**Kick-off memo: patrol drone for pipeline and network operators**

Gas, water and power network operators patrol long rights of way by car and helicopter. Several will tender next year for a battery-powered, fixed-wing drone that takes off and lands vertically and carries a camera turret. We plan to build 150 a year.

What the tenders ask for:

- Four hours in the air on one charge. Supply is 44.4 V nominal from two 22.2 V packs in series, because operators own the chargers. Crews change packs in the field.
- Less than 25 kg ready to fly, the limit of the operators' permits.
- Landing sites are small clearings. The aircraft, with its rotors turning, must fit a rectangle of 3.6 m across by 2.0 m long.
- It travels in a van: no piece longer or wider than 1.5 m, put together by two people with hand tools.
- Video and control over 50 km.
- A zoom day camera and a thermal camera, steered from 10° below the horizon to straight down, and able to follow a target round any number of turns.
- At least 70 mm between the turret and flat ground when parked.
- Flight loads of 3.8 g, and a touchdown at 1.5 m/s on hard ground.
- Storage and flight in strong sun and light rain.
- A crew member must be able to cut all propulsion by hand from outside the rotor discs, while the radio and autopilot stay live.
- Aerials and airspeed probes come from the operators' stores. They have M6 studs, 9.5 mm long.

Tenders are decided largely on price. Aim for a factory cost of €18,000, of which the airframe without electrics may take €6,000. Tooling has to pay for itself at this volume.

Processes and suppliers are open. Please come back with a layout, the loads behind it, and a plain statement of what is met, what is not, and what needs a test.

## Design

## Four hours rules out hovering

At the 25 kg limit, four 533 mm rotors carry 61 N each. The induced speed is √(61 / (2 × 1.225 × 0.223)) = 10.6 m/s. At 70% efficiency that is 3.7 kW, or 15 kWh in four hours: 42 kg of packs at 350 Wh/kg. A wing must carry the patrol, and rotors only the take-off and landing.

| Choice | Taken | Alternative, and why it loses |
|---|---|---|
| Lift and cruise | four fixed lift rotors, one pusher | Tilting rotors save a motor, propeller and controller, about 0.4 kg, but add joints that carry 74 N and must not jam |
| Tail | inverted V across both booms | Two fins and a tailplane need three panels; the V needs two and a printed apex, and still ties the booms together |
| Wing joint | just outside the booms | A joint at the pod makes each panel 1,458 mm long, which leaves only 42 mm for a joiner, and the lift motors' supply would have to cross it |
| Shells | formed ABS | Carbon laminate is lighter, but 29 shells × 150 = 4,350 lay-ups a year do not fit the price |

## Keeping discs, wing and tail apart

The span is 3,200 mm and the area 0.83 m². The rotors stand 447 mm ahead of and behind the pod's datum. Seen from above, the rear discs clear the trailing edge by 18 mm and the front discs clear the leading edge at the boom by 52 mm, so no rotor blows on the wing. The booms, 1,132 mm apart, leave room for the 406 mm pusher propeller.

The specified mass is 17.5 kg. My piece-by-piece estimate, with formed shells and all leads, is nearer 21 kg, so I check against both.

## What 3.8 g does to the wing

An outer panel lifts 140 N, 423 mm outside its joint. The 22 × 1.5 joiner sees 140 × 423 / 464 mm³ = 128 MPa. The inner wing adds 115 N, 228 mm outside the pod's flank. There the 25 × 1.3 carry-through tube sees (140 × 878 + 115 × 228) / 545 mm³ = 274 MPa, or about 330 MPa at 21 kg. 7075-T6 yields near 500 MPa.

Outboard of the joiner, a plywood web with two 1.5 mm aluminium caps takes over. The caps taper from 16 to 5 mm wide as the bending falls. A printed block laps joiner and web over 185 mm.

## Landing on leaf springs

Under the aircraft's weight the legs sag an estimated 11.2 mm. If the rotors still carry that weight, a 1.5 m/s touchdown gives 1.5 / √(9.81 × 0.0112) = 4.5 g. With an estimated 64% of it in front, each front leg takes 249 N. At its screws, where the leaf is 52 mm wide, that is 249 × 169 / 115 mm³ = 366 MPa; in the front bridge it is 249 × 263 / 210 mm³ = 312 MPa. At 21 kg both grow by √(21 / 17.5), to 401 and 342 MPa. A head only 42 mm wide, no wider than the bridge, would see 453 MPa at its screws, and 496 at 21 kg, which is all that the alloy has. Plain 4 mm leaves need no dampers, and two screws change one.

## Making it at 150 a year

| Pieces | Material | Process, and what it asks |
|---|---|---|
| 29 shells | ABS, 0.75 to 1 mm; hatch 1.7 | formed in female moulds, routed, painted; open halves |
| Ribs, flat spars, bulkheads, floors | 3 mm plywood | laser; flat, with tabs where floors and bulkheads meet |
| Tips, fairings, saddles, hardpoints, bay frames, covers, turret ball | PA12 | powder printing; hinge bores and bearing seats finished afterwards |
| Spar, joiners, boom and tail tubes | 7075-T6 | sawn from drawn tube, then drilled or slotted where screws and leads pass |
| Spar caps, legs | 7075-T6 | laser; feet rolled to a wide radius |
| Gear bridges | 7075-T6 | milled from plate |
| Motor seats, heat sinks | 6061-T6 | milled, anodised |
| Couplings, spigots, pusher cup, turret shafts and housings | 6061-T6 | turned |
| Leg plates, turret cradle | 5052-H32 | laser |
| Boom inserts | brass | turned from hexagon bar |

Forming moulds suit this volume better than injection tools for dozens of different nylon pieces. That they pay for themselves is not shown until they are quoted.

## Torque at each axis

| Axis | Needed | Available, rated / peak |
|---|---|---|
| Lift rotor | 74 N: 861 W / 0.7 / 628 rad/s = 2.0 N m; hover at 21 kg, 1.4 N m | 1.5 / 3 N m |
| Pusher | 16 N × 22 m/s / 0.75 / 733 rad/s = 0.6 N m | 1.5 / 3 N m |
| Aileron | 296 Pa × 0.042 m² × 0.066 m × 0.3 = 0.25 N m | 0.6 / 1.2 N m |
| Ruddervator | 296 Pa × 0.027 m² × 0.057 m × 0.3 = 0.14 N m | 0.6 / 1.2 N m |
| Pan, tilt | 1 kg, 5 mm off balance = 0.05 N m | 0.1 / 0.28 N m |

The lift and pusher motors drive their propellers directly. A shoulder between each motor's two bearings leads the thrust into its base. Full rotor thrust bends the 25 × 1 boom tube with 74 × 372 = 27.5 N m, about 120 MPa at the slot for its leads.

Servo arm and horn are both 22 mm long, so a surface follows its servo one to one. The peak torque puts 55 N in the pushrod. Pan and tilt share one direct-drive design on two 6803 bearings; the far side of the ball turns on a 688.

## Packs, leads and the stop

Two bought 60 Ah packs hold 2,664 Wh and weigh 7.6 kg. They lift out through the top hatch, which a nose tongue and one screw hold.

A 200 A plug with a pull ring, in the left flank of the nose, breaks the feed to all five motor controllers and nothing else. It sits roughly 180 mm inboard of the nearest rotor disc.

Leads run inside the skins, but for a short stretch above the turret's ball. Blind-mate plugs join at booms and wings, and round plugs at the tail. A slip ring in the pan shaft passes only 12 V and data, so pan has no end. Tilt leads have no slip ring, so lugs on the ball stop it 20° past each end of travel.

Motors, controllers, servos, cameras, radio, autopilot, packs, bearings and plugs are bought.

## Building it and taking it apart

Floors and bulkheads are bonded into one pod shell, then the other closes it. The carry-through spar goes in, and the inner wings are built on it. Outer wings, booms, tail and turret are separate benches.

In the field each boom takes two M5 bolts, each outer wing one M4 lock screw, and the tail two M4 screws. Servos, compasses and controllers come off with their covers. Hinge pins are bonded in, so a damaged control surface means bench work.

## Check against the brief

| Target | Verdict |
|---|---|
| 4 h | To be tested. (2,664 × 0.85 − 110 Wh of hover) / 4 = 539 W allowed; I estimate 565 W at 21 kg and 22 m/s, 531 W at 21 m/s. So 22 m/s falls short, and 21 m/s has no real margin. The autopilot is to be set to patrol at 21 m/s, where the wing needs a lift coefficient of 206 N / (270 Pa × 0.83 m²) = 0.92 at 21 kg; the margin over the stall is to be flown at full mass. A reserve needs larger packs, which must be worked out; legs and lift rotors would have to carry their mass |
| 44.4 V, packs changed in the field | Met: 2 × 22.2 V in series; one hatch screw, a strap and two plugs free the packs |
| Under 25 kg | Met on estimate only as drawn: 17.5 kg specified, about 21 kg likely, 4 kg under the limit. Not shown with larger packs and a contactor: their mass must be added up before release, and the aircraft weighed with them |
| 3.6 × 2.0 m | Met: 3.20 × 1.80 m, rotors turning |
| Pieces under 1.5 m | Met: the pod is 1.27 m long with its probe, and a boom at most 1.43 m with its propellers on |
| Two people, hand tools | To be tested |
| 50 km | Radio rated for it; to be tested |
| Camera angles | Met: the drive runs from 20° up to 110° down, pan endless. The legs cross the view aft, and near level the belly cuts into the top of the picture; whether the tracker keeps a target that passes behind a leg is to be tested, and if not, the legs must move |
| 70 mm under turret | Met: 97 mm unloaded, about 85 with the legs' sag |
| 3.8 g | Tubes hold on paper; printed spar blocks, bonds and thin pod flanks to be load-tested |
| 1.5 m/s touchdown | To be drop-tested: the front legs see 366 of 500 MPa at 17.5 kg and 401 at 21 kg, on an estimated sag and share of the load |
| Sun, light rain | To be tested. Paint covers the ABS and the hatches have seals, but motors and turret opening are unsealed |
| Propulsion cut-off | Not met safely: the plug is outside every disc, but the hand must come from ahead of the nose, between two turning rotors. The feed needs a contactor with its stop switch at a wing tip; its mass, and what a broken wire does in flight, must be worked out. Opening the contactor and pulling the plug, each under load, are to be tested |
| M6 studs | Met: the sockets' M6 thread is 8 mm long and open behind, so a 9.5 mm stud seats fully |
| Cost | Not shown: neither the €18,000, nor the airframe's €6,000, nor the return on tooling is costed. Pieces, bought parts, moulds and labour must be priced before release. Formed ABS, sawn aluminium tube, laser-cut plywood and tool-free nylon pieces serve it |

Two weak spots remain. Lift thrust is 296 N, 1.7 times the weight at 17.5 kg but only 1.4 at 21 kg, where hover already takes 1.4 of the motors' rated 1.5 N m. Lift motors and propellers must be sized again for the final mass. And 350 Wh/kg is the top grade of pack, so a supplier must confirm its size and mass.

The model that follows still has the old stop, packs, lift motors and lift propellers. All must be put right before you release it for building.

design.py (build123d, millimetres) builds the pieces and their assembly, and ends with product, the parts list, where each made piece names the folder of its shop programs. Its other words: bodies: what moves as one, the first standing still; joins: how the copies of a body hold; joints: a tree, each at 0 in the pose drawn; loops: pins that close a linkage; cables: drawn only; order: each copy with the way it comes from, and how far; show: about six seconds of the product at work; yearly: how many are made in a year; spec: the ratings, loads, sizes and flows of such a product; drives: what moves each axis; tools: tool points with their payload; balances: it walks, flies, swims or balances. Part 1 of 5:

FILE: design.py
"""Electric VTOL fixed-wing patrol aircraft: pod, high wing, two booms with four lift rotors, pusher, inverted V tail, camera turret.

x runs along the span toward the left wing, y aft, z up. Pieces that come in pairs are drawn for the left side.
"""

import math
from collections import namedtuple
from functools import cache

from build123d import *


Foil = namedtuple("Foil", "x chord taper upper lower skin bond", defaults=[0, 0])  # chord at x and its loss a mm; each side: slope of the rear flank, fullness of the nose; wall and glue line, if hollow
Flap = namedtuple("Flap", "foil start end share horn swing cove")  # control surface: span, hinge's share of the chord, horn's station, degrees each way, nose radii from hinge to panel
Gear = namedtuple("Gear", "y z ramp sweep")  # a bridge's place and the length of its ramps; how far aft its feet stand
Floor = namedtuple("Floor", "frames z tabs")  # the bulkheads that a floor lies between, its underside, and the x of its tabs
LEFT, RIGHT = SIDES = (1, -1)
BASE = (Align.CENTER, Align.CENTER, Align.MIN)
HANGING = (Align.CENTER, Align.CENTER, Align.MAX)

SKIN, BOOM_WALL, POD_WALL = 0.9, 0.95, 1
THIN_SKIN = 0.75  # tail and control surfaces, whose panels are narrow
HATCH_WALL = 1.7  # hatch and service cover, which press their seals
BOND = 0.18  # glue line; skins are bonded in their moulds, with an elastic glue
WING_BOND = 0.3  # under the wing's skins, whose inside is less even
SEAM = BOND / 2
TAPE, TAPE_WIDTH, TAPE_NOSE = 0.25, 16, 8  # glass tape that laps each butt seam from inside, and the room that it takes behind a leading edge
DRAFT = math.tan(math.radians(1.5))
PLY = 3  # ribs, spars, floors and bulkheads
CLEAR = {2: 2.2, 2.5: 2.9, 3: 3.4, 4: 4.5, 5: 5.5}  # clearance holes

# Pod: y, belly, top, height of the widest line, half width, fullness below and above
POD_ROWS = [(-610, 262, 262, 262, 0, 2, 2), (-610, 253, 270, 262, 10, 2, 2), (-570, 212, 315, 268, 52, 2.2, 2), (-490, 186, 376, 282, 94, 2.7, 2.1),
            (-380, 179, 406, 296, 116, 3, 2.1), (-230, 178, 402, 306, 129, 3, 2.1), (-50, 179, 406, 312, 136, 3, 2.3), (130, 180, 400, 316, 135, 3, 2.3),
            (280, 189, 385, 316, 112, 2.8, 2.2), (420, 238, 363, 316, 70, 2.3, 2), (535, 279, 351, 315, 36, 2, 2)]
NOSE_Y, NOSE_Z, POD_END, THRUST_Z = POD_ROWS[0][0], POD_ROWS[0][3], POD_ROWS[-1][0], POD_ROWS[-1][3]
HATCH = Pos(0, 0, 398) * Rot(8, 0, 0)  # plane of the hatch's rim
HATCH_GAP, HATCH_LAND, LATCH_Y = 0.2, 0.6, -24
FOAM, FOAM_GAP, LEDGE = 3, 2.1, 1.2  # seals of the hatch and the service cover, squeezed by 30%, and the wall that they lie on
RIM_STEPS, RIM_RISER, RIM_SEAL, RIM_JOINT = (-12, -1, 12), -3, (3, 9), -270  # from the hatch's seam inward: lap, gutter and ledge; the lap's end; the seal; where a shell's two lengths meet
TONGUE_Y, TONGUE_STEPS, TONGUE_W, TONGUE_T, TONGUE_PLAY = -560, (-4, 14, 44), 30, 2.5, 0.2  # along the skin from the seam: tip, step and end
SERVICE_Y, SERVICE, SERVICE_R, SERVICE_STEPS, SERVICE_SEAL = 115, (186, 142), 20, (-5.5, 0, 6), (0.6, 4.4)  # cover over the power board, with its frame's steps and its seal
SERVICE_PITCH, SERVICE_EDGE = 68, 9
NOSE_FRAME_Y, BAY_FRAME_Y, SPAR_FRAME_Y, REAR_FRAME_Y, FRAME_RIM = -450, -260, -66, 234, 18
FLOOR_Z, DECK_Z, DECK, TAB = 212, 296, 156, 16
SENSOR_AT, SENSOR_SIZE, SENSOR_PITCH = (-32, -65), (46, 16, 10), 36  # airspeed sensor, on the deck
WHIP_Y, AERIAL_Y, GNSS_Y = -580, 206, -182
SOCKET_D, SOCKET_FLANGE, SOCKET_LENGTH, SOCKET_THREAD, SOCKET_BACKING = 10, 13, 8, 6, (9, 9)
ARMING_AT, ARMING_D, ARMING_DEPTH, ARMING_NOTCH = (-482, 280), 30, 30, (85, 24)  # in the left flank of the nose, clear of the rotors; the way for its leads through the bulkhead
VENT_Y, VENT_Z, BEZEL, BEZEL_WINDOW = 338, 303, (118, 70), 64

# Wing, from its trailing edge
TE_Y, TE_Z, INCIDENCE = 162, 342, 2
WING = Pos(0, TE_Y, TE_Z) * Rot(-INCIDENCE, 0, 0)
ROOT_X, JOINT_X, TIP_X, ROOT_CHORD, TIP_CHORD = 142, 597, 1552, 344, 165
WING_FOIL = Foil(ROOT_X, ROOT_CHORD, (ROOT_CHORD - TIP_CHORD) / (TIP_X - ROOT_X), (0.15, -0.075), (0.068, 0.06), SKIN, WING_BOND)
EDGE, FLANK = 0.6, 0.62  # half thickness of a trailing edge; share of the chord behind which the flanks are flat
JOINT_GAP, RIB_TAIL = 0.3, 25
RIB_EASE = (0.015, 0.06)  # the outer skins vary in thickness: they seat on one end of a whole or a box rib, which loses this share of its depth along the chord
TIP_ROWS = [(0, 165, 1), (14, 161, 0.97), (27, 151, 0.9), (38, 129, 0.8), (45, 92, 0.7), (48, 48, 0.6)]  # past the skin: x, chord, thickness
TIP_ROOM, TIP_ROOM_TAIL = [(-16, 158, 0.6), (1, 155, 0.6), (4, 156, 0.72), (27, 143, 0.66), (38, 118, 0.55)], 58
FAIRING_ROWS = [(0, 0, 1), (8, 1, 1.02), (16, 6, 1.13), (24, 15, 1.33), (40, 22, 1.5), (75, 24, 1.53)]  # inboard of the root: distance, growth of the chord, depth of the underside
FAIRING_EDGE = [(118, -360), (108.5, -350), (102.5, -330), (97, -280), (100.5, -240), (113.5, -160), (121, -100), (124, -50), (124.5, 10)]  # from above: a rim 1 high on the pod, no feather edge
SPAR_AT, SPAR_D, SPAR_WALL = (-210, 5), 25, 1.3  # carry-through tube
JOINER_D, JOINER_WALL, JOINER_X = 22, 1.5, (400, 785)
PIN_AT, PIN_D, PIN_X, LOCK_X, LOCK_Z = (-96, 4), 10, (562, 666), 584, 11.5  # incidence pin and its lock screw
INNER_RIBS, JOINER_RIBS, BOX_RIBS = (ROOT_X, 290, 470), (JOINT_X + JOINT_GAP, 660, JOINER_X[1] + 0.2), (1020, 1250, 1467)
HARDPOINT_X, WIRE_AT, WIRE_HOLE, WIRE_PORT, WING_PLUG = 538, (-150, 5), (56, 16), 26, (20, 9)
MAIN_SPAR, DRAG_SPAR = 0.85, 0.38  # shares of the chord, from the trailing edge
SPAR_X, CAP_T, CAP_W = (JOINER_RIBS[0] + PLY + 0.2, BOX_RIBS[2] + PLY), 1.5, (16, 5)  # the main spar and its caps, root and tip, for 3.8 g
BLOCK_WALL, BLOCK_RIB, BLOCK_RIBS = 1.4, 2.4, 4  # the block in which joiner and main spar lap
AILERON = Flap(WING_FOIL, 906, 1538, 0.32, 1088, 20, 0.6)
FLAP_GAP, FLAP_RIB, HINGE_PIN, HINGE_BORE, HINGE_RIB = 0.8, 10, (3, 16), 3.1, 8  # the hinges' bores are drilled after printing
HINGE_DEPTH = HINGE_PIN[1] / 2 + 1
EYE_R, EYE_W, EYE_NECK, EYE_FOOT = 3.6, 5, 4, (24, 2)  # bracket of the middle hinge
COMPASS_AT, COMPASS_BAY = (1507, -116), (40, 60)
COMPASS, COMPASS_Z = (20, 26, 6), -3
SINK_AT, SINK_BAY = (374, -142), (110, 70)  # cover of the lift motors' speed controllers
WING_SINK_SIZE, POD_SINK_SIZE, SINK_BASE = (86, 62), (68, 56), 3  # bases of the heat sinks
WING_FINS, POD_FINS, FIN, FIN_GAP, FIN_LENGTH, FIN_HEIGHT, VENT_SCREWS = 12, 9, 2, 5, 52, 10, (98, 58)
VENT_SKIRT = [v + 3 for v in POD_SINK_SIZE]  # carries the heat sink on the bezel
VENT_WINDOW = [v + 3 for v in VENT_SKIRT]
WING_SINK_DEPTH, POD_SINK_DEPTH = 5, 14  # from the skin to the foot of the fins

# Servo bays, from the servo's axis in the plane of its arm
SERVO_BAY, SERVO_BAY_AT, COVER, COVER_EDGE, BAY_FRAME, BAY_BOSS = (66, 62), (-17, 3), 2.2, 6, 4.2, 7.5
SERVO, SERVO_AT, SERVO_LUGS, SERVO_Z = (32, 30, 12), (-20, 7), 38, -0.8
ARM, LINK, HORN, BALL_X = 22, 75, 2.5, 4.5  # lever and link lengths, lever thickness, plane of the link

# Booms, from their axes: y, half width, depth, height, fullness
BOOM_X, BOOM_Z, CANT, ROTOR_Y = 566, 319, 4, 447
BOOM_ROWS = [(-506, 0, 0, 0, 2.2), (-506, 14, 5, 12, 2.2), (-490, 33, 9, 25, 2.6), (-458, 38, 13, 27, 3), (-415, 35, 18, 27, 3), (-375, 21, 19, 25, 3),
             (-325, 20, 20, 24, 3), (-250, 20, 20, 24, 3), (-100, 20, 20, 24, 3), (100, 20, 20, 24, 3), (250, 20, 20, 24, 3), (325, 20, 20, 24, 3),
             (380, 23, 20, 25, 3), (420, 38, 19, 27, 3), (460, 41, 19, 27, 3), (492, 35, 19, 26, 2.8), (510, 19, 18, 19, 2.2), (535, 17.5, 17.5, 17.5, 2),
             (572, 17.5, 17.5, 17.5, 2), (612, 17.5, 17.5, 17.5, 2)]
SADDLE_ROWS = [(-165, 24, 3, 0), (-150, 24, 3, 0), (-132, 33, 3.5, 0.2), (-100, 36, 5, 0.34), (0, 36, 5, 0.34), (110, 33, 5, 0.34),
               (150, 25, 4, 0.2), (180, 24, 3, 0), (200, 24, 3, 0)]  # y, height, fullness, flare
BEAM, BOOM_END = BOOM_ROWS[8][1], BOOM_ROWS[-1][0]
BOLT_YS, BOLT_Z, BOOM_PLUG_Y, BOOM_PLUG = (-75, 87), -17, 8, (14, 44)
BUSH_D, BUSH_Z, BUSH_HEAD = 8, (14, 30), (12, 1.5)  # threaded bush: its shank is the boom's dowel, and its hexagon head lies on the hardpoint
CRUSH_D, CRUSH_BORE, CRUSH_FLANGE = 7, 5.2, (12, 1.2)  # sleeve that takes a bolt's pull through saddle and tube
BOOM_SOCKET, BOOM_SOCKET_Z, FLOAT, LEAD_IN = (18, 48, 15), 21.5, 0.5, 0.8  # a blind-mate plug floats in its socket
SADDLE_LIP = (BOOM_WALL + 0.5, 1, 5)  # laps the trough: how far inside the boom's flank, its wall and its depth
SADDLE_LAND = ((128, TE_Y + 4), (18.5, 30))  # y and z of the deck under the wing's trailing edge, where the saddle's roof runs out
OVAL = (31, 50)  # opening under each motor
TUBE_D, TUBE_WALL, FORMER_YS = 25, 1, (-240, 245)
SEAT, SEAT_TOP, SEAT_PLATE, SEAT_SKIRT, SEAT_R, SEAT_POCKET = (32, 50), 27.5, 4, -6, 6.5, (27, 46)
SLEEVE_END, SLEEVE_Z, SLEEVE_BORE = 47, 14.2, 16  # the seat's sleeve for the tube, and the hole for its grommet
COUPLING = [(2 * (BOOM_ROWS[-1][1] - BOOM_WALL - 0.3), -16), (38, BOND), (42, 16), (39, 40), (36, 50)]  # diameter, and where it starts, from the end of the boom's shell
COUPLING_END, COUPLING_STEPS, COUPLING_BORE, PLUG_D, COUPLING_SCREW = 68, (6, 18), 32, 14, 31
SPIGOT_START, SPIGOT_END, SPIGOT_SCREW, SPIGOT_BORE, PLUG_LENGTH = 20, 98, 86, 23, 6
TAIL_TUBE_D, TAIL_TUBE_WALL, TAIL_TUBE_END = 32, 1, 850
BULLET_ROWS = [(0, 16.5), (60, 17.5), (130, 16), (190, 10.5), (225, 4.5), (238, 1)]  # tail cone: distance, radius
BULLET_ROOM = [(0, -31), (26, -31), (26, 0), (30, 20), (31.5, 60), (29, 130), (19, 185), (8, 218), (0, 218)]  # its hollow: diameter, distance

# Tail
TAIL_Y, TAIL_CHORD, TAIL_SLOPE, APEX_X = 1078, 205, 30, 93
TAIL_LENGTH = (BOOM_X - APEX_X) / math.cos(math.radians(TAIL_SLOPE))
APEX_Z = BOOM_Z + (BOOM_X - APEX_X) * math.tan(math.radians(TAIL_SLOPE))
TAIL = Pos(APEX_X, TAIL_Y, APEX_Z) * Rot(0, TAIL_SLOPE, 0)
TAIL_FOIL = Foil(0, TAIL_CHORD, 0, (0.089, 0), (0.089, 0), THIN_SKIN, BOND)
RUDDERVATOR = Flap(TAIL_FOIL, 36, 506, 0.28, 340, 25, 0.8)
TAIL_SPAR_Y, TAIL_SPAR_D, TAIL_RIB_XS, SPIGOT, TAIL_WIRE_Y = -174, 10, (170, 275, 385), 10, -125

# Motors and propellers
MOTOR_D, MOTOR_H, MOTOR_PCD, MOTOR_LEAD, STATOR_D, STACK, SLOTS, POLES = 62, 28, 25, 17, 54, 15, 24, 28
PROP_HUB, PROP_SCREWS, PROP_PLATE = (30, 8), 18, 2
LIFT_PROP, CRUISE_PROP = (533, 185, 52), (406, 305, 40)  # diameter, pitch, greatest chord
BLADE_FOIL = Foil(0, 100, 0, (0.075, 0), (0.06, 0))
BLADE_ROWS = [(0.02, 0.44, 0.27, 0), (0.07, 0.44, 0.27, 0), (0.13, 0.52, 0.2, 0.2), (0.22, 0.9, 0.12, 0.75), (0.34, 1.05, 0.1, 1), (0.5, 0.92, 0.09, 1),
              (0.7, 0.7, 0.08, 1), (0.88, 0.5, 0.08, 1), (0.97, 0.36, 0.08, 1), (1, 0.22, 0.1, 1)]  # shares of radius, chord, thickness and twist
PITOT_TUBE, GNSS_SIZE, AERIAL_LENGTH, WHIP_KNEE, WHIP_TIP = (6, 70), (36, 27), 220, (0, -606, 325), (0, -620, 502)
NIPPLE, NIPPLE_X, PITOT_BORE, STATIC_Z = (2, 8), 1.5, 1.2, 40  # one nipple for the tip's pressure and one for the static holes
ROTORS = [(LEFT, -1, 3), (LEFT, 1, 0), (RIGHT, -1, -4), (RIGHT, 1, -2)]  # side, front or rear, angle of the blades
MOUNT_D, MOUNT, MOUNT_BORE, MOUNT_SCREW = 66, 14, 60, 5  # the pusher's cup
MOUNT_SLOTS, MOUNT_SLOT = 6, (16, 8)  # the pod's cooling air leaves by these
FIREWALL, FIREWALL_BORE, FIREWALL_SLOT, SHAFT_ROOM, LEAD_HOLE = 10, 46, 11, 13, 11

# Landing gear, for a touchdown at 1.5 m/s, which is 4.5 g; the legs are widest at their screws, whose holes weaken them
FRONT, REAR = GEAR = Gear(-196, 169, 52, 0), Gear(265, 183, 31, 46)
LEG_T, LEG_TOP, LEG_FOOT, LEG_SPLAY, LEG_R, TOE = 4, 52, 22, 41, 32, 8
BRIDGE_T, BRIDGE_W, BRIDGE_FLAT, BRIDGE_RISE, BRIDGE_R, EAR = 6, 44, 34, 16, 9, 34
GEAR_BOLTS, LEG_SCREWS, LEG_PLATE = (40, 24), (19, 10), 2
PAD_ROWS = [(0, 0, 1), (11, 4, 0.96), (25, 16, 0.86), (41, 40, 0.7)]  # past the bridge: distance, rise, share of the width
PAD_EDGES = {FRONT: [(0, 29.5, 29.5), (33, 32, 32), (62, 25.5, 25.5), (90, 32, 32)],  # x, and a pad's reach ahead and aft: a rim 1 high on the belly, no feather edge
             REAR: [(0, 21, 43.5), (33, 26, 46), (52, 24, 45.5), (72, 27, 47)]}
GEAR_BLOCK, GEAR_BOSS = (130, 42), 26

# Turret, from the centre of its ball
TURRET_Y, TURRET_Z, PAN, TILT = -343, 165, -9, 62
BALL_R, BALL_WALL, BAND, BALL_SPLIT, HUB_X, CAP_SCREWS = 68, 2, 44, 36, 65, 27.5
WELL_R, WELL_WALL, LEDGE_Z, LEDGE_R, POST_R = 79, 1.8, 68, 58, 72
ZOOM_AT, ZOOM_D, THERMAL_AT, THERMAL_D = (-16, 0), 44, (21, -14), 26  # windows
ZOOM, THERMAL, GLASS_Y, GLASS = (37, 54, 42), 19, -52, 1.5  # cameras
BACK_SCREWS, CAMERA_SCREWS = [(28, z) for z in (-27, 27)], [(22, z) for z in (-12, 12)]  # y and z
ARM_X, ARM_T, ARM_R, ARM_W, ARM_WIRE, ARM_HOLE, ARM_TAP, YOKE_Z, YOKE_T = 45.5, 6, 32, 30, 57, 8, 9, 71, 4
TILT_RANGE, TILT_OVERRUN, TILT_LUG, TILT_LUG_R = (-20, 110), 20, (6, 4), 40  # past each end of the range a lug under the cap meets the idler's arm
ARM_PITCH, DOWEL, DOWEL_PITCH, DOWEL_DEPTH, REGISTER = 13, (2, 8), 24, 5, (16, 1.5)  # screws and dowels in an arm's foot; the pilot of a shaft's flange
YOKE_SLOT = (36, 6)  # way for the leads, from the pan axis outward
HUB, HUB_AT = (26, 40, 10), (-17, 2)  # tilt driver and camera hub, on the zoom camera
DAMPER, DAMPER_R, CRADLE, CRADLE_T = 12, 67, 112, 2
# One direct drive serves pan and tilt; heights count from the face of its shaft
SHAFT_D, SHAFT_BORE, SHAFT_FLANGE, SHAFT_PCD, SHAFT_END = 17, 13, (31, 4), 23, 38.5
HOUSING_D, HOUSING_FLANGE, HOUSING_PCD, HOUSING_Z, HOUSING_END = 44, (60, 3), 52, 5, 34.5
BEARING_6803, BEARING_688, BEARING_Z, SPACER = (17, 26, 5), (8, 16, 5), 6.5, (19.5, 2)
TORQUE_D, TORQUE_GAP, TORQUE_STACK, TORQUE_ROTOR, TORQUE_SLOTS, TORQUE_POLES, ENCODER_RING = 40, 25.5, 8, 12, 12, 14, 3
BEARING_PITCH = BEARING_6803[2] + SPACER[1]
ROTOR_Z, CIRCLIP_GROOVE, DRIVE_LEAD, DRIVE_CAP = BEARING_Z + 2 * BEARING_PITCH, (16.2, 1.1), 16, 1.5  # groove for DIN 471 17 x 1
STACK_Z, CIRCLIP_Z = ROTOR_Z + (TORQUE_ROTOR - TORQUE_STACK) / 2, ROTOR_Z + TORQUE_ROTOR
ENCODER_Z, CAP_Z, CAP_WINDOW = SHAFT_END - ENCODER_RING, 40, 6  # the steel circlip and a spacer part the ring from the rotor's magnets; the cap's roof, and its ways for the leads

# Electrics
PACK, PACK_ROOM, STRAP_Y, STRAP, STOP_HEIGHT = (70, 172, 166), 3.5, -162, (25, 1.5), 50
PACK_FLOOR_Z = FRONT.z + GEAR_BOSS + BOND  # the battery floor is bonded on the bosses of the front gear block
PACK_Y, PACK_SPAN = BAY_FRAME_Y + PLY + PACK[1] / 2 + 0.1, 2 * PACK[0] + PLY
STOP_Y = PACK_Y + PACK[1] / 2 + PACK_ROOM
STOP_TABS, DIVIDER_TABS = (-50, 50), (-40, 40)
PACK_WINDOW, PACK_WINDOW_Y = (48, 48), -116  # in the floor under each pack, for the fingers that thread the strap
PACK_FLOOR, REAR_FLOOR = FLOORS = Floor((BAY_FRAME_Y, SPAR_FRAME_Y), PACK_FLOOR_Z, (-50, 50)), Floor((SPAR_FRAME_Y, REAR_FRAME_Y), FLOOR_Z, (-20, 20))
BOARD, BOARD_HOLES, STANDOFF = (150, 112, 2), (140, 102), 8  # under the service cover
TERMINALS, TERMINAL_HEIGHT = {"PACK": (52, -46), "BUS": (38, -17), "ARMED": (10, -17), "GND": (-34, -48)}, 13.5  # M6 terminals for ring lugs
TERMINAL_PINS, TERMINAL_PITCH, TERMINAL_HOLE = 5, 2.54, 1.5  # a square of press-fit pins
MOTOR_SOCKETS, SOCKET_Y, XT60_PITCH = {"right rear": -60, "right front": -47, "cruise motor": -34, "left rear": -21, "left front": -8}, -32, 7.2  # XT60 sockets, plus aft
BOARD_PLUGS = {name: (x, 49.5) for name, x in (("autopilot", -55), ("right", -33), ("left", -9), ("radio", 10), ("cruise", 23), ("turret", 44))}
PACK_PLUG, PACK_PLUG_Y, PLUG_GRIP, PACK_POLES, HARNESS_X, BEND = (38, 17), -216, 24, 19, 87, 3.6  # a cable bends to so many diameters
LEAD_DROP_Y, LEAD_DROP, SERIES_BEND = SPAR_FRAME_Y - 6, 100, 3.3  # the packs' leads go down behind them; the bend of the lead between their plugs
MAIN_LEAD, MOTOR_WIRE = 8, 4  # 16 and 3.3 mm2 of copper
ESC, AUTOPILOT, RADIO, COOLER, DRIVER, PAD = (30, 56, 12), (56, 109, 40), (56, 96, 22), (50, 50, 20), (26, 60, 14), 5
AVIONICS_X, DRIVER_X = 38, 40


# ---------------------------------------------------------------- shapes that several pieces are cut from

def station(rows, u):
    """The sizes at u on the fair curve that the rows pull toward themselves."""
    pulls = [[2 * a - b for a, b in zip(rows[0], rows[1])], *rows, [2 * a - b for a, b in zip(rows[-1], rows[-2])]]
    k = min(max(int(u), 0), len(rows) - 2)
    t = u - k
    weights = ((1 - t) ** 3, 3 * t ** 3 - 6 * t * t + 4, -3 * t ** 3 + 3 * t * t + 3 * t + 1, t ** 3)
    return [sum(w * v for w, v in zip(weights, column)) / 6 for column in zip(*pulls[k:k + 4])]


def inset(rows, u, wall):
    """A station (y, low, high, middle, height, two fullnesses, two leans), one wall further in."""
    sizes, before, after = (station(rows, u + du) for du in (0, -0.01, 0.01))
    slopes = {i: math.atan2(way * (after[i] - before[i]), after[0] - before[0]) for i, way in ((1, -1), (2, 1), (4, 1))}
    ahead = max(0, min(math.sin(a) for a in slopes.values()))
    sizes[0] += wall * ahead
    for i, slope in slopes.items():
        sizes[i] += (1 if i == 1 else -1) * wall * (1 - ahead * math.sin(slope)) / math.cos(slope)
    return sizes


def station_at(rows, y, wall):
    low, high = 0.2, len(rows) - 1
    for _ in range(30):
        u = (low + high) / 2
        low, high = (u, high) if inset(rows, u, wall)[0] < y else (low, u)
    return inset(rows, u, wall)


def arch(sizes, place, floor=0.0):
    """Half a section, from low over its height to high; place turns (across, height) into a point."""
    _, low, high, middle, height, *shape = sizes
    points = []
    for k in range(17):
        c, s, far = math.cos(k * math.pi / 16), math.sin(k * math.pi / 16), k > 8
        r = (abs(c) ** shape[far] + abs(s) ** shape[far]) ** (-1 / shape[far])
        reach = (high - middle if far else middle - low) - shape[2 + far] * height * r * s
        points.append(place(middle - reach * r * c, floor + (height - floor) * r * s))
    ways = [(place(shape[2], 1) - place(0, 0)) * height * math.pi / 16, (place(shape[3], -1) - place(0, 0)) * height * math.pi / 16]
    return Edge.make_spline(points, ways, parameters=list(range(17)), scale=False)


def hull(rows, wall=0.0, floor=0.0, whole=False, on_edge=False, steps=4, past=0.0, straight=()):
    """The body through the rows: the half above floor (a skirt carries it below 0), or the whole.
    past lengthens its square ends; straight names the rows where its section stops changing, and starts again."""
    count, pointed = (len(rows) - 1) * steps, rows[0][4] == 0
    stations = [inset(rows, max(k / steps, 0.12 * pointed), wall) for k in range(count + 1)]
    stations[-1] = inset(rows, len(rows) - 1 + past / (rows[-1][0] - rows[-2][0]), wall)
    stations[0][0] -= past * (not pointed)
    wires = []
    for sizes in stations:
        def place(across, height, y=sizes[0]):
            return Vector(height, y, across) if on_edge else Vector(across, y, height)
        edge = arch(sizes, place, max(floor, 0))
        if whole:
            wires.append(Wire([edge, arch(sizes, lambda across, height: place(across, -height))]))
        else:
            corners = [edge @ 1, *([place(sizes[2], floor), place(sizes[1], floor)] if floor < 0 else []), edge @ 0]
            wires.append(Wire([edge, *(Edge.make_line(a, b) for a, b in zip(corners, corners[1:]))]))
    ends = [0, *(row * steps for row in straight), count]
    first, *others = (Solid.make_loft([wires[a], wires[b]] if k % 2 else wires[a:b + 1], ruled=k % 2 == 1) for k, (a, b) in enumerate(zip(ends, ends[1:])))
    return first.fuse(*others).solid() if others else first


POD = [(*row, DRAFT * (row[5] > 2), 0) for row in POD_ROWS]
TROUGH, LID = ([(y, -w, w, 0, heights[k], n, n, DRAFT * (n > 2), DRAFT * (n > 2)) for y, w, *heights, n in BOOM_ROWS] for k in (0, 1))
SADDLE = [(y, -BEAM, BEAM, 0, h, n, n, DRAFT - flare, DRAFT - flare) for y, h, n, flare in SADDLE_ROWS]


@cache
def pod(wall=0.0, floor=0.0, whole=True, past=0.0):
    return hull(POD, wall, floor, whole, on_edge=True, past=past)


def on_pod(start, way, wall=0.0):
    """Where a line from inside the pod meets its skin; z points out of the skin, x along the pod."""
    point, normal = max(pod(wall).find_intersection_points(Axis(start, way)), key=lambda hit: (hit[0] - Vector(start)).dot(Vector(way)))
    normal = Vector(0 if abs(point.X) < 0.01 else normal.X, normal.Y, normal.Z).normalized()
    return Plane(point, x_dir=Vector(0, 1, 0) - normal * normal.Y, z_dir=normal).location


def pod_section(y):
    """The room inside the pod at y, as a face in x and z."""
    sizes = station_at(POD, y, POD_WALL + BOND)
    return Face(Wire([arch(sizes, lambda z, x: Vector(side * x, z)) for side in SIDES]))


def chord(foil, x):
    return foil.chord - foil.taper * (x - foil.x)


def foil_point(foil, c, t, side, wall=0.0):
    """(y, z) on the upper (1) or lower (-1) side of a section of chord c; t runs from the nose to the trailing edge."""
    slope, nose = foil.upper if side > 0 else foil.lower

    def outside(t):
        u = min(t * t / FLANK, 1)
        rise = math.copysign(math.sqrt(u), t) * (3 - u) / 2
        return Vector(c * (t * t - 1), (slope * (1 - t * t) * c + EDGE) * rise + nose * c * t * (1 - u) ** 4)
    way = (outside(t + 1e-4) - outside(t - 1e-4)).normalized()
    point = outside(t) + Vector(way.Y, -way.X) * wall
    return point.X, side * point.Y


def foil_z(foil, x, y, side, wall=0.0):
    c = chord(foil, x)
    return foil_point(foil, c, math.sqrt(1 + y / c), side, wall)[1]


def foil_wire(foil, c, place, wall=0.0, tail=0.0):
    """The outline of a section, cut off at tail ahead of the trailing edge; place turns (y, z) into a point."""
    end, edges = math.sqrt(1 - tail / c), []
    for side in (1, -1):
        points = [place(*foil_point(foil, c, end * (k / 20) ** 1.2, side, wall)) for k in range(21)]
        edges.append(Edge.make_spline(points, parameters=[(k / 20) ** 1.2 for k in range(21)]))
    return Wire([edges[0], Edge.make_line(edges[0] @ 1, edges[1] @ 1), edges[1]])


@cache
def foil_body(foil, x0, x1, wall=0.0, tail=0.0):
    if wall > 0:
        tail = max(tail, (2 * (wall - EDGE) + 0.3) / (foil.upper[0] + foil.lower[0]))
    return Solid.make_loft([foil_wire(foil, chord(foil, x), lambda y, z: Vector(x, y, z), wall, tail) for x in (x0, x1)], ruled=True)


def block(x, y, z):
    """A box between pairs of coordinates."""
    return Solid.make_box(abs(x[1] - x[0]), abs(y[1] - y[0]), abs(z[1] - z[0]), Plane((min(x), min(y), min(z))))


def rod(d, start, end):
    way = Vector(end) - Vector(start)
    return Solid.make_cylinder(d / 2, way.length, Plane(start, z_dir=way))


def prism(size, radius, z, at=Location()):
    """A rounded rectangle between two heights."""
    with BuildPart() as part:
        with BuildSketch(Plane.XY.offset(z[0])):
            RectangleRounded(*size, radius)
        extrude(amount=z[1] - z[0])
    return at * part.part


def corners(size):
    return [(i * size[0] / 2, j * size[1] / 2) for i in (-1, 1) for j in (-1, 1)]


def ring_of(radius, count, start=0):
    return [(radius * math.cos(a), radius * math.sin(a)) for a in (math.radians(start + k * 360 / count) for k in range(count))]


def turned(profile):
    """A round piece from its half section, (diameter, z)."""
    with BuildPart() as part:
        with BuildSketch(Plane.XZ):
            with BuildLine():
                Polyline([(d / 2, z) for d, z in profile], close=True)
            make_face()
        revolve(axis=Axis.Z)
    return part.part


def point(place, x=0.0, y=0.0, z=0.0):
    return (place * Pos(x, y, z)).position


def way(place, x=0.0, y=0.0, z=1.0):
    return point(place, x, y, z) - place.position


def sided(place, side, keep="x"):
    """The place on that side, for a piece that is symmetric across its own x, y or z."""
    if side == LEFT:
        return place
    origin, x, z = (Vector(-v.X, v.Y, v.Z) for v in (place.position, way(place, 1, 0, 0), way(place)))
    return Plane(origin, x_dir=-x if keep == "x" else x, z_dir=-z if keep == "z" else z).location


def both(*places, keep="x"):
    return [sided(place, side, keep) for side in SIDES for place in places]


# ---------------------------------------------------------------- places

FLIP, AFT, ACROSS = Rot(0, 180, 0), Rot(-90, 0, 0), Rot(0, 90, 0)  # turn z downward, aft, and toward the left tip
BOOM = Pos(BOOM_X, 0, BOOM_Z) * Rot(0, CANT, 0)
BOOM_IN_WING = WING.inverse() * BOOM
TURRET = Pos(0, TURRET_Y, TURRET_Z)
YOKE = TURRET * Rot(0, 0, PAN)
BALL = YOKE * Rot(TILT, 0, 0)
PAN_SHAFT, TILT_SHAFT = YOKE * Pos(0, 0, YOKE_Z + YOKE_T), YOKE * Pos(ARM_X, 0, 0) * Rot(0, -90, 0)
PAN_HOUSING, TILT_IN_BALL = TURRET * Pos(0, 0, YOKE_Z + YOKE_T), Pos(ARM_X, 0, 0) * Rot(0, -90, 0)
CRADLE_Z = YOKE_Z + YOKE_T + HOUSING_Z + HOUSING_FLANGE[1]
PITOT, PUSHER = Pos(0, NOSE_Y, NOSE_Z) * Rot(90, 0, 0), Pos(0, POD_END + MOUNT, THRUST_Z) * AFT * Rot(0, 0, 180)
MOUNT_SCREWS = [Rot(0, 0, (k + 0.5) * 360 / MOUNT_SLOTS) * Pos(MOUNT_D / 2, 0, MOUNT_SCREW - MOUNT) * ACROSS for k in range(MOUNT_SLOTS)]
MOUNT_INSERT = (MOUNT_BORE - MOUNT_D) / 2 - 0.2
WHIP, AERIAL, GNSS = (on_pod((0, y, NOSE_Z + 20), (0, 0, 1)) for y in (WHIP_Y, AERIAL_Y, GNSS_Y))
ARMING, LATCH, TONGUE = on_pod((0, *ARMING_AT), (1, 0, 0)), on_pod((0, LATCH_Y, THRUST_Z), (0, 0, 1)), on_pod((0, TONGUE_Y, NOSE_Z), (0, 0, 1))
SERVICE_HEADS = [on_pod((k * SERVICE_PITCH, SERVICE_Y + end * (SERVICE[1] / 2 - SERVICE_EDGE), THRUST_Z), (0, 0, 1)) for end in (-1, 1) for k in (-1, 0, 1)]
VENT = on_pod((0, VENT_Y, VENT_Z), (-1, 0, 0))
POD_SINK = VENT * Pos(0, 0, -POD_SINK_DEPTH)
SINK_TILT = math.degrees(math.atan2(foil_z(WING_FOIL, SINK_AT[0], SINK_AT[1] + 25, -1) - foil_z(WING_FOIL, SINK_AT[0], SINK_AT[1] - 25, -1), 50))
WING_SINK = Pos(*SINK_AT, foil_z(WING_FOIL, *SINK_AT, -1) + WING_SINK_DEPTH) * Rot(SINK_TILT, 0, 0) * FLIP
SPAR_CENTRE, WIRE_CENTRE = point(WING, 0, *SPAR_AT), point(WING, 0, *WIRE_AT)
VENT_HOLES = corners(VENT_SCREWS)


def depth_to(body, place, x, y):
    """How far along the place's z the body's skin lies, at (x, y)."""
    start, up = point(place, x, y), way(place)
    return min(((hit - start).dot(up) for hit, _ in body.find_intersection_points(Axis(start, up))), key=abs)


def hinge_point(flap, x):
    back = flap.share * chord(flap.foil, x)
    return Vector(x, -back, (flap.foil.upper[0] - flap.foil.lower[0]) / 2 * back)


def hinge(flap):
    """A control surface's own place: x along the hinge from its inner end, y toward its trailing edge."""
    start, end = hinge_point(flap, flap.start), hinge_point(flap, flap.end)
    return Plane(start, x_dir=end - start, z_dir=(end - start).cross(Vector(flap.start, 0, 0) - start)).location


def flap_length(flap):
    return (hinge_point(flap, flap.end) - hinge_point(flap, flap.start)).length


def flap_size(flap, x):
    """Radius of the nose and width behind the hinge, x along the hinge."""
    back = flap.share * chord(flap.foil, flap.start + x)
    slope = (flap.foil.upper[0] + flap.foil.lower[0]) / 2
    return (slope * back + EDGE) / math.hypot(1, slope), back


def horn_place(flap):
    return hinge(flap) * Pos(flap.horn - flap.start, 0, 0)


def servo_place(flap):
    """On the servo's axis, one link ahead of the hinge."""
    horn = horn_place(flap)
    along = way(horn, 1, 0, 0)
    level = Plane(horn.position, x_dir=along, z_dir=Vector(0, 0, 1) - along * along.Z).location
    drop = horn.position.Z - SERVO_Z
    return level * Pos(0, -math.sqrt(LINK ** 2 - drop ** 2), -drop)


def lever_place(flap):
    """The servo arm, which hangs parallel to the horn."""
    return Location(servo_place(flap).position, horn_place(flap).orientation)


def link_place(flap):
    start, end = (point(place, BALL_X, 0, -ARM) for place in (lever_place(flap), horn_place(flap)))
    along = way(horn_place(flap), 1, 0, 0)
    return Plane(start, x_dir=along, z_dir=along.cross(end - start)).location


Bay = namedtuple("Bay", "foil place size")  # an opening in a lower skin
AILERON_BAY, TAIL_BAY = (Bay(flap.foil, servo_place(flap) * Pos(*SERVO_BAY_AT), SERVO_BAY) for flap in (AILERON, RUDDERVATOR))
TIP_BAY, CONTROLLER_BAY = Bay(WING_FOIL, Pos(*COMPASS_AT, 0), COMPASS_BAY), Bay(WING_FOIL, Pos(*SINK_AT, 0), SINK_BAY)


def bay_screws(bay):
    """The heads of a cover's four screws, z pointing out of the skin."""
    places = []
    for at in corners([size - 2 * COVER_EDGE for size in bay.size]):
        x, y, _ = point(bay.place, *at)
        here, outboard, aft = (Vector(x + dx, y + dy, foil_z(bay.foil, x + dx, y + dy, -1)) for dx, dy in ((0, 0), (1, 0), (0, 1)))
        places.append(Plane(here, x_dir=outboard - here, z_dir=(aft - here).cross(outboard - here)).location * Pos(0, 0, -0.1))
    return places


def bridge_path(gear):
    """The underside of half a gear bridge: where its ramp starts and ends, and where its ear starts."""
    rise, splay, outer = math.radians(BRIDGE_RISE), math.radians(LEG_SPLAY), BRIDGE_R + BRIDGE_T
    ramp = Vector(BRIDGE_FLAT + outer * math.sin(rise), outer * (1 - math.cos(rise)))
    knee = ramp + Vector(math.cos(rise), math.sin(rise)) * gear.ramp
    return ramp, knee, knee + Vector(math.sin(rise) + math.cos(splay), math.sin(splay) - math.cos(rise)) * BRIDGE_R


def ear_place(gear):
    """On the outer face of a bridge's ear, x down the leg."""
    ear = bridge_path(gear)[2]
    return Pos(ear.X, 0, ear.Y) * Rot(0, 90 - LEG_SPLAY, 0) * Pos(0, 0, BRIDGE_T)


def leg_length(gear):
    """The straight part of a leg."""
    return (gear.z + ear_place(gear).position.Z - (LEG_R + LEG_T) * (1 - math.sin(math.radians(LEG_SPLAY)))) / math.cos(math.radians(LEG_SPLAY))


# ---------------------------------------------------------------- pod

WELL_OPENING = rod(2 * WELL_R, (0, TURRET_Y, TURRET_Z), (0, TURRET_Y, FLOOR_Z + 10))
LEDGE_TOP = HATCH_WALL + FOAM_GAP


def service_inside(step):
    """What lies more than step inside the edge of the service opening."""
    return prism([v - 2 * step for v in SERVICE], SERVICE_R - step, (THRUST_Z + 40, THRUST_Z + 100), Pos(0, SERVICE_Y))


def pod_openings(side):
    """What passes through a shell's flank, as on the left: the spar, the wing's leads, and on the right the fins."""
    openings = [rod(d, centre, centre + Vector(ROOT_X, 0, 0)) for centre, d in ((SPAR_CENTRE, SPAR_D + 0.2), (WIRE_CENTRE, WIRE_PORT))]
    return openings + [prism(VENT_WINDOW, 5, (0, ROOT_X), Plane.YZ.location * Pos(VENT_Y - 1, VENT_Z))] * (side == RIGHT)


def pod_shell(side):
    with BuildPart() as shell:
        add(pod(0, SEAM, False))
        add(pod(POD_WALL, 0, False, 1), mode=Mode.SUBTRACT)
        split(bisect_by=Plane(HATCH), keep=Keep.BOTTOM)
        for opening in (WELL_OPENING, service_inside(0), *pod_openings(side), *(rod(d, start, end) for start, end, d in pod_holes(side))):
            add(opening, mode=Mode.SUBTRACT)
    return shell.part


def pod_holes(side):
    """Drilled holes of a shell, as on the left: start, end, diameter."""
    holes = [(point(p, z=6), point(p, z=-8), SOCKET_D + 0.2) for p in (PITOT, WHIP, AERIAL)]
    holes += [(Vector(x, y + dy, z), Vector(x, y + dy, z + 20), CLEAR[4]) for y, z, *_ in GEAR for x, dy in corners(GEAR_BOLTS) if x > 0]
    if side == LEFT:
        return holes + [(point(ARMING, z=4), point(ARMING, z=-8), ARMING_D + 0.2)]
    mirrored = sided(VENT, RIGHT)
    return holes + [(point(mirrored, x, y, 2), point(mirrored, x, y, -POD_SINK_DEPTH - 2), CLEAR[3]) for x, y in VENT_HOLES]


def make_pod_shell_left():
    return pod_shell(LEFT)


def make_pod_shell_right():
    return mirror(pod_shell(RIGHT), Plane.YZ)


HATCH_HOLES = [(HATCH.inverse() * GNSS, SOCKET_D + 0.2), (HATCH.inverse() * LATCH, CLEAR[4])]


def hatch_outline():
    """What the router leaves of the hatch: a blunt rim in place of a feather edge."""
    rim = section(HATCH.inverse() * pod(), Plane.XY.offset(HATCH_GAP + HATCH_LAND), mode=Mode.PRIVATE).face()
    return Solid.extrude(Pos(0, 0, -5) * rim, (0, 0, 100))


def make_hatch():
    outline = hatch_outline()
    with BuildPart() as hatch:
        add(HATCH.inverse() * pod())
        split(bisect_by=Plane.XY.offset(HATCH_GAP))
        add(HATCH.inverse() * pod(HATCH_WALL), mode=Mode.SUBTRACT)
        add(outline, mode=Mode.INTERSECT)
        for place, d in HATCH_HOLES:
            add(rod(d, point(place, z=4), point(place, z=-6)), mode=Mode.SUBTRACT)
    return hatch.part


@cache
def hatch_inside(step):
    """What lies more than step inside the hatch's seam: a cone that meets steep flanks and flat roof alike."""
    seam, reach = section(HATCH.inverse() * pod(POD_WALL), Plane.XY, mode=Mode.PRIVATE).face().outer_wire(), 16
    sense = math.copysign(1, (seam @ 0 - seam.center(CenterOf.BOUNDING_BOX)).cross(seam % 0).Z)
    marks = [(seam @ (k / 80), Vector(0, 0, sense).cross(seam % (k / 80))) for k in range(80)]
    rings = [[at + inward * (step - z) + Vector(0, 0, z) for at, inward in marks] for z in (-reach, reach)]
    return HATCH * Solid.make_loft([Wire([Edge.make_spline(ring, periodic=True, parameters=list(range(81)))]) for ring in rings], ruled=True)


@cache
def joggle(inside, steps):
    """A strip that is bonded inside the skin round an opening, and steps down to a ledge for the seal."""
    lap, gutter, ledge = map(inside, steps)
    with BuildPart() as strip:
        add(lap - ledge)
        add(pod(POD_WALL + BOND), mode=Mode.INTERSECT)
        add(pod(LEDGE_TOP + LEDGE), mode=Mode.SUBTRACT)
        add(gutter - pod(LEDGE_TOP), mode=Mode.SUBTRACT)
    return strip.part


def foam_seal(inside, steps):
    """As thick as it is before the lid is on."""
    with BuildPart() as seal:
        add(inside(steps[0]) - inside(steps[1]))
        add(pod(LEDGE_TOP - FOAM), mode=Mode.INTERSECT)
        add(pod(LEDGE_TOP), mode=Mode.SUBTRACT)
    return seal.part


@cache
def whole_rim():
    """It centres the hatch, and its gutter leads rain round the seal to the nose."""
    with BuildPart() as rim:
        add(joggle(hatch_inside, RIM_STEPS))
        add(pod(POD_WALL + BOND + LEDGE) - hatch_inside(RIM_RISER), mode=Mode.SUBTRACT)
    return rim.part


def hatch_rim(end):
    """A quarter of the rim, in the hatch's plane; it is bonded into its shell before the pod is closed."""
    with BuildPart() as rim:
        add(HATCH.inverse() * whole_rim())
        split(bisect_by=Plane.YZ.offset(SEAM))
        split(bisect_by=Plane((0, RIM_JOINT + end * SEAM, 0), z_dir=(0, end, 0)))
    return rim.part


def make_front_hatch_rim_left():
    return hatch_rim(-1)


def make_rear_hatch_rim_left():
    return hatch_rim(1)


def make_hatch_tongue():  # bonded into the hatch; it steps down and hooks under the rim's ledge at the nose
    tip, step, end = TONGUE_STEPS
    under = LEDGE_TOP + LEDGE + TONGUE_PLAY
    with BuildPart() as tongue:
        add(prism((end - tip, TONGUE_W), 6, (-20, 0), TONGUE * Pos((tip + end) / 2, 0)))
        add(pod(HATCH_WALL + BOND), mode=Mode.INTERSECT)
        add(pod(under + TONGUE_T), mode=Mode.SUBTRACT)
        add(TONGUE * block((tip - 1, step), (-TONGUE_W, TONGUE_W), (-20, 1)) - pod(under), mode=Mode.SUBTRACT)
    return tongue.part

def make_service_frame():
    with BuildPart() as frame:
        add(joggle(service_inside, SERVICE_STEPS))
        for head in SERVICE_HEADS:
            add(rod(8.4, point(head, z=-HATCH_WALL - 0.1), point(head, z=-HATCH_WALL - 7.5)))
            add(rod(4, head.position, point(head, z=-HATCH_WALL - 6.5)), mode=Mode.SUBTRACT)
    return frame.part


def make_service_cover():
    with BuildPart() as cover:
        add(service_inside(0.3))
        add(pod(), mode=Mode.INTERSECT)
        add(pod(HATCH_WALL), mode=Mode.SUBTRACT)
        for head in SERVICE_HEADS:
            add(rod(8, point(head, z=-1), point(head, z=-HATCH_WALL - 0.1)))
            add(rod(CLEAR[3], point(head, z=1), point(head, z=-4)), mode=Mode.SUBTRACT)
    return cover.part


def pod_tape(span, heights):
    """A length of tape on the keel or the spine, between two frames."""
    with BuildPart() as tape:
        add(block((-TAPE_WIDTH / 2, TAPE_WIDTH / 2), span, heights))
        add(pod(POD_WALL + BOND), mode=Mode.INTERSECT)
        add(pod(POD_WALL + BOND + TAPE), mode=Mode.SUBTRACT)
    return tape.part


TAPE_YS = {"nose": (NOSE_Y + 20, NOSE_FRAME_Y - 1), "bay": (FRONT.y + GEAR_BLOCK[1] / 2 + 1, SPAR_FRAME_Y - 1), "keel": (SPAR_FRAME_Y + PLY + 1, REAR_FRAME_Y - 1),
           "cone": (REAR.y + GEAR_BLOCK[1] / 2 + 1, POD_END - FIREWALL - 1), "spine": (REAR_FRAME_Y + PLY + 1, POD_END - FIREWALL - 1)}


def make_latch_post():  # ties the spar to its bulkhead and takes the hatch screw
    with BuildPart() as post:
        add(block((-12, 12), (SPAR_FRAME_Y + PLY, LATCH_Y + 8), (SPAR_CENTRE.Z - 16, SPAR_CENTRE.Z + 17)))
        add(rod(14, point(LATCH, z=-HATCH_WALL - 0.3), point(LATCH, z=-36)))
        add(rod(SPAR_D + 0.2, SPAR_CENTRE - Vector(13, 0, 0), SPAR_CENTRE + Vector(13, 0, 0)), mode=Mode.SUBTRACT)
        add(rod(5, point(LATCH), point(LATCH, z=-13)), mode=Mode.SUBTRACT)
    return post.part


def bulkhead(y, sill, lintel=FRAME_RIM):
    """A plywood frame, x across and y up, that ends under the hatch; its window runs from the sill to a lintel of that depth."""
    room = pod_section(y if y < SPAR_FRAME_Y + 50 else y + PLY)
    box = room.bounding_box()
    top = min(HATCH.position.Z + y * math.tan(math.radians(HATCH.orientation.X)) - 2, box.max.Y - 14)
    with BuildPart() as frame:
        with BuildSketch():
            add(room)
            if y < 0:
                with Locations((0, top + 50)):
                    Rectangle(2 * ROOT_X, 100, mode=Mode.SUBTRACT)
                with Locations([corner.center() for corner in vertices().group_by(Axis.Y)[-1]]):
                    Circle(RIM_STEPS[-1], mode=Mode.SUBTRACT)  # room for the hatch's rim
            with Locations((0, (sill + top - lintel) / 2)):
                RectangleRounded(box.size.X - 3.2 * FRAME_RIM, top - lintel - sill, 26, mode=Mode.SUBTRACT)
            if y == NOSE_FRAME_Y:
                with Locations((0, ARMING_AT[1])):
                    RectangleRounded(*ARMING_NOTCH, 6, align=(Align.MIN, Align.CENTER), mode=Mode.SUBTRACT)
            else:
                with Locations([(x, z + PLY / 2) for frames, z, tabs in FLOORS if y in frames for x in tabs]):
                    Rectangle(TAB + 0.2, PLY + 0.2, mode=Mode.SUBTRACT)
        extrude(amount=PLY)
    return frame.part


def make_nose_bulkhead():
    return bulkhead(NOSE_FRAME_Y, 250)


def make_bay_bulkhead():
    return bulkhead(BAY_FRAME_Y, 250)


def make_spar_bulkhead():  # the latch post is bonded to its lintel
    return bulkhead(SPAR_FRAME_Y, 240, 52)


def make_rear_bulkhead():
    return bulkhead(REAR_FRAME_Y, 232)


def floor(frames, z, tabs, holes, windows):
    """A plywood floor between two bulkheads, with tabs into both."""
    y0, y1 = frames[0] + PLY, frames[1]
    edge = [Vector(depth_to(pod(POD_WALL + BOND / 3), Pos(ROOT_X, y0 + (y1 - y0) * k / 6, z) * ACROSS, 0, 0) + ROOT_X, y0 + (y1 - y0) * k / 6) for k in range(7)]
    with BuildPart() as panel:
        with BuildSketch():
            with BuildLine():
                for side in SIDES:
                    Spline([(side * p.X, p.Y) for p in edge])
                for p in (edge[0], edge[-1]):
                    Line(p, (-p.X, p.Y))
            make_face()
            with Locations([(x, y) for x in tabs for y in (y0, y1)]):
                Rectangle(TAB, 2 * PLY)
            for at, size, radius in windows:
                with Locations(at):
                    RectangleRounded(*size, radius, mode=Mode.SUBTRACT) if radius else Rectangle(*size, mode=Mode.SUBTRACT)
            for at in holes:
                with Locations(at):
                    Circle(CLEAR[3] / 2, mode=Mode.SUBTRACT)
        extrude(amount=PLY)
    return panel.part


BOARD_SCREWS = [(x, SERVICE_Y + y) for x, y in corners(BOARD_HOLES)]


def make_battery_floor():
    slots = [((side * (PACK_SPAN / 2 + 1), STRAP_Y), (5, STRAP[0] + 3), 1.5) for side in SIDES]
    slots += [((x, STOP_Y + PLY / 2), (TAB + 0.2, PLY + 0.2), 0) for x in STOP_TABS] + [((0, PACK_Y + y), (PLY + 0.2, TAB + 0.2), 0) for y in DIVIDER_TABS]
    return floor(*PACK_FLOOR, [], [*slots, *(((side * (PACK[0] + PLY) / 2, PACK_WINDOW_Y), PACK_WINDOW, 10) for side in SIDES)])


def partition(size, tabs):
    """A plywood wall that stands in the battery floor."""
    with BuildPart() as wall:
        with BuildSketch():
            Rectangle(*size, align=(Align.CENTER, Align.MIN))
            fillet(vertices().group_by(Axis.Y)[-1], 10)
            with Locations([(x, 0) for x in tabs]):
                Rectangle(TAB, 2 * PLY)
            with Locations((0, size[1] / 2)), GridLocations(size[0] / 2 - 6, 0, 2, 1):
                RectangleRounded(size[0] / 2 - 20, size[1] - 28, 9, mode=Mode.SUBTRACT)
        extrude(amount=PLY)
    return wall.part


def make_battery_divider():
    return partition((PACK[1], PACK[2] - 4), DIVIDER_TABS)


def make_battery_stop():
    return partition((PACK_SPAN, STOP_HEIGHT), STOP_TABS)


def make_battery_pad():  # squeezed by 30%: it takes up a pack's tolerance and presses it against the bulkhead
    return prism((PACK[0] - 10, STOP_HEIGHT - 10), 5, (0, PAD))


def make_rear_floor():
    return floor(*REAR_FLOOR, BOARD_SCREWS, [((0, y), size, 16) for y, size in ((-3, (150, 90)), (SERVICE_Y, (150, 76)), (200, (110, 40)))])


def motor_holes(thickness):
    """What a motor needs in its seat: four screws, room for the shaft's end, and a way for the leads."""
    holes = [(at, CLEAR[4]) for at in ring_of(MOTOR_PCD / 2, 4, 45)] + [((0, 0), SHAFT_ROOM), ((0, -MOTOR_LEAD), LEAD_HOLE)]
    return [rod(d, (*at, 0), (*at, thickness)) for at, d in holes]


def air_slots(width):
    return [Rot(0, 0, k * 360 / MOUNT_SLOTS) * block((FIREWALL_BORE / 3, MOUNT_D), (-width / 2, width / 2), (-MOUNT, MOUNT_SLOT[1] - MOUNT)) for k in range(MOUNT_SLOTS)]


def make_firewall():  # bonded into the pod's end; its spigot takes the pusher's cup
    with BuildPart() as wall:
        add(PUSHER.inverse() * pod(POD_WALL + BOND))
        add(block((-MOUNT_D, MOUNT_D), (-MOUNT_D, MOUNT_D), (-MOUNT - FIREWALL, 0)), mode=Mode.INTERSECT)
        add(rod(MOUNT_BORE - 0.2, (0, 0, -MOUNT - 1), (0, 0, -SEAT_PLATE - 0.5)))
        add([rod(FIREWALL_BORE, (0, 0, -MOUNT - FIREWALL), (0, 0, 0)), rod(MOUNT_BORE + 2, (0, 0, -MOUNT - FIREWALL), (0, 0, -MOUNT - 4))], mode=Mode.SUBTRACT)
        add([rod(4, place.position, point(place, z=(FIREWALL_BORE - MOUNT_D) / 2 - 1)) for place in MOUNT_SCREWS], mode=Mode.SUBTRACT)
        add(air_slots(FIREWALL_SLOT), mode=Mode.SUBTRACT)
    return wall.part


MOUNT_INSIDE = [(MOUNT_BORE + 1, -MOUNT), (MOUNT_BORE, 0.5 - MOUNT), (MOUNT_BORE, -SEAT_PLATE)]


def make_pusher_mount():  # comes off with its motor, after its screws from outside
    with BuildPart() as mount:
        add(turned([(0, 0), (MOUNT_D, 0), (MOUNT_D, -MOUNT), *MOUNT_INSIDE, (0, -SEAT_PLATE)]))
        add([Pos(0, 0, -SEAT_PLATE) * hole for hole in motor_holes(SEAT_PLATE)], mode=Mode.SUBTRACT)
        add([rod(CLEAR[3], place.position, point(place, z=-6)) for place in MOUNT_SCREWS], mode=Mode.SUBTRACT)
        add(air_slots(MOUNT_SLOT[0]), mode=Mode.SUBTRACT)
    return mount.part


SOCKET_OUTSIDE = [(SOCKET_D - 1, 1.5 - SOCKET_LENGTH), (SOCKET_D, 2 - SOCKET_LENGTH), (SOCKET_D, 0.1), (SOCKET_FLANGE, 0.1), (SOCKET_FLANGE, 1.5)]


def make_skin_socket():  # bonded into the skin; takes an aerial or the pitot tube on an M6 thread
    return turned([*SOCKET_OUTSIDE, (SOCKET_THREAD, 1.5), (SOCKET_THREAD, 1.5 - SOCKET_LENGTH)])


def socket_backing(place, d=SOCKET_D):
    """Bonded behind the skin, it holds the whole length of a socket against a knock on what stands in it."""
    with BuildPart() as backing:
        add(Pos(0, 0, -SOCKET_BACKING[1]) * tube(d + 2 * SOCKET_BACKING[0], SOCKET_BACKING[0] - 0.1, SOCKET_BACKING[1]))
        add(place.inverse() * pod(POD_WALL + BOND), mode=Mode.INTERSECT)
    return backing.part


def make_pitot_backing():
    return socket_backing(PITOT)


def make_whip_backing():
    return socket_backing(WHIP)


def make_aerial_backing():
    return socket_backing(AERIAL)


def make_arming_backing():
    return socket_backing(ARMING, ARMING_D)


def make_vent_bezel():  # comes off with the heat sink and the pusher's controller
    with BuildPart() as bezel:
        with BuildSketch(Plane.XY.offset(-20)):
            RectangleRounded(*BEZEL, 3)
            with GridLocations(BEZEL[0] - 39, 0, 2, 1):
                RectangleRounded(7, FIN_LENGTH - 4, 2, mode=Mode.SUBTRACT)
            with GridLocations(BEZEL[0] - 17, 0, 2, 1):
                RectangleRounded(7, FIN_LENGTH - 14, 2, mode=Mode.SUBTRACT)
        extrude(amount=30)
        add(VENT.inverse() * pod(-3), mode=Mode.INTERSECT)
        for x, y in VENT_HOLES:
            add(rod(8.5, (x, y, -20), (x, y, bezel_seat(x, y))))
            add([rod(6.5, (x, y, bezel_seat(x, y)), (x, y, 10)), rod(CLEAR[3], (x, y, -20), (x, y, 10))], mode=Mode.SUBTRACT)
        add(VENT.inverse() * pod(-0.05), mode=Mode.SUBTRACT)
        add(prism(VENT_SKIRT, 5.5, (-POD_SINK_DEPTH - SINK_BASE, 5)) & VENT.inverse() * pod(-1.5))
        add(prism((BEZEL_WINDOW, FIN_LENGTH + 0.6), 2, (-20, 10)), mode=Mode.SUBTRACT)
        add(prism([v + 0.3 for v in POD_SINK_SIZE], 4, (-20, -POD_SINK_DEPTH)), mode=Mode.SUBTRACT)
    return bezel.part


def bezel_seat(x, y):
    return depth_to(pod(), VENT, x, y) + 4


def vent_insert(x, y):
    return depth_to(pod(POD_WALL + BOND), VENT, x, y) - 1.6


def make_pod_sink_frame():  # bonded behind the skin round the vent; its inserts take the bezel's screws
    with BuildPart() as frame:
        add(prism([v + 12 for v in VENT_SCREWS], 6, (-24, 0)))
        add(VENT.inverse() * pod(LEDGE_TOP), mode=Mode.SUBTRACT)
        for x, y in VENT_HOLES:
            add(rod(9, (x, y, 0), (x, y, vent_insert(x, y) - 5)))
            add(rod(4, (x, y, 0), (x, y, -30)), mode=Mode.SUBTRACT)
        add(VENT.inverse() * pod(POD_WALL + BOND), mode=Mode.INTERSECT)
        add(prism([v + 1 for v in VENT_WINDOW], 5, (-30, 1)), mode=Mode.SUBTRACT)
    return frame.part


def fin_field(fins):
    return fins * (FIN + FIN_GAP) - FIN_GAP


def heat_sink(size, fins, rows=1):
    """A row of fins for each controller; z points out, from their foot."""
    pitch = (FIN_LENGTH + FIN_GAP) / rows
    with BuildPart() as sink:
        add(prism(size, 4, (-SINK_BASE, 0)))
        with GridLocations(FIN + FIN_GAP, pitch, fins, rows):
            Box(FIN, pitch - FIN_GAP, FIN_HEIGHT, align=BASE)
    return sink.part


def make_pod_heat_sink():
    return heat_sink(POD_SINK_SIZE, POD_FINS)


def make_wing_heat_sink():
    return heat_sink(WING_SINK_SIZE, WING_FINS, 2)


# ---------------------------------------------------------------- landing gear

def bridge_section(gear):
    """Half a bridge, seen along the pod."""
    ramp, knee, ear = bridge_path(gear)
    rise, splay = math.radians(BRIDGE_RISE), math.radians(LEG_SPLAY)
    up, out = Vector(-math.sin(rise), math.cos(rise)) * BRIDGE_T, Vector(math.cos(splay), math.sin(splay)) * BRIDGE_T
    tip = ear + Vector(math.sin(splay), -math.cos(splay)) * EAR
    with BuildSketch() as half:
        with BuildLine():
            Polyline((BRIDGE_FLAT, 0), (0, 0), (0, BRIDGE_T), (BRIDGE_FLAT, BRIDGE_T))
            RadiusArc((BRIDGE_FLAT, 0), ramp, -BRIDGE_R - BRIDGE_T)
            RadiusArc((BRIDGE_FLAT, BRIDGE_T), ramp + up, -BRIDGE_R)
            Line(ramp, knee)
            Line(ramp + up, knee + up)
            RadiusArc(knee, ear, BRIDGE_R)
            RadiusArc(knee + up, ear + out, BRIDGE_R + BRIDGE_T)
            Polyline(ear, tip, tip + out, ear + out)
        make_face()
    return half.sketch


def gear_bridge(gear):
    half = bridge_section(gear)
    with BuildPart() as bridge:
        with BuildSketch(Plane.XZ):
            add(half)
        extrude(amount=BRIDGE_W / 2, both=True)
        for side in SIDES:
            add(rod(4, *(point(ear_place(gear), LEG_SCREWS[0], side * LEG_SCREWS[1], z) for z in (0, -BRIDGE_T))), mode=Mode.SUBTRACT)
        mirror(about=Plane.YZ)
        with Locations(corners(GEAR_BOLTS)):
            Hole(CLEAR[4] / 2)
    return bridge.part


def make_front_bridge():
    return gear_bridge(FRONT)


def make_rear_bridge():
    return gear_bridge(REAR)


def leg_outline(gear, side):
    """A leg's straight part, one edge after the other."""
    length = leg_length(gear)
    edge = [(0, LEG_TOP / 2, 0), (EAR, LEG_TOP / 2, 0), (length, LEG_FOOT / 2, side * gear.sweep)]
    return [(x, shift - half) for x, half, shift in edge], [(x, shift + half) for x, half, shift in edge]


def leg(gear, hand):
    near, far = leg_outline(gear, hand)
    bend = Axis((leg_length(gear), 0, LEG_T + LEG_R), (0, -1, 0))
    with BuildPart() as leaf:
        with BuildSketch():
            Polygon(*near, *far[::-1], align=None)
            with Locations([(LEG_SCREWS[0], side * LEG_SCREWS[1]) for side in SIDES]):
                Circle(CLEAR[4] / 2, mode=Mode.SUBTRACT)
        extrude(amount=LEG_T)
        ankle = leaf.faces().sort_by(Axis.X)[-1]
        revolve(ankle, bend, 90 - LEG_SPLAY)
        extrude(ankle.rotate(bend, 90 - LEG_SPLAY), TOE)
    return leaf.part


def make_front_leg():
    return leg(FRONT, LEFT)


def make_rear_leg_left():
    return leg(REAR, LEFT)
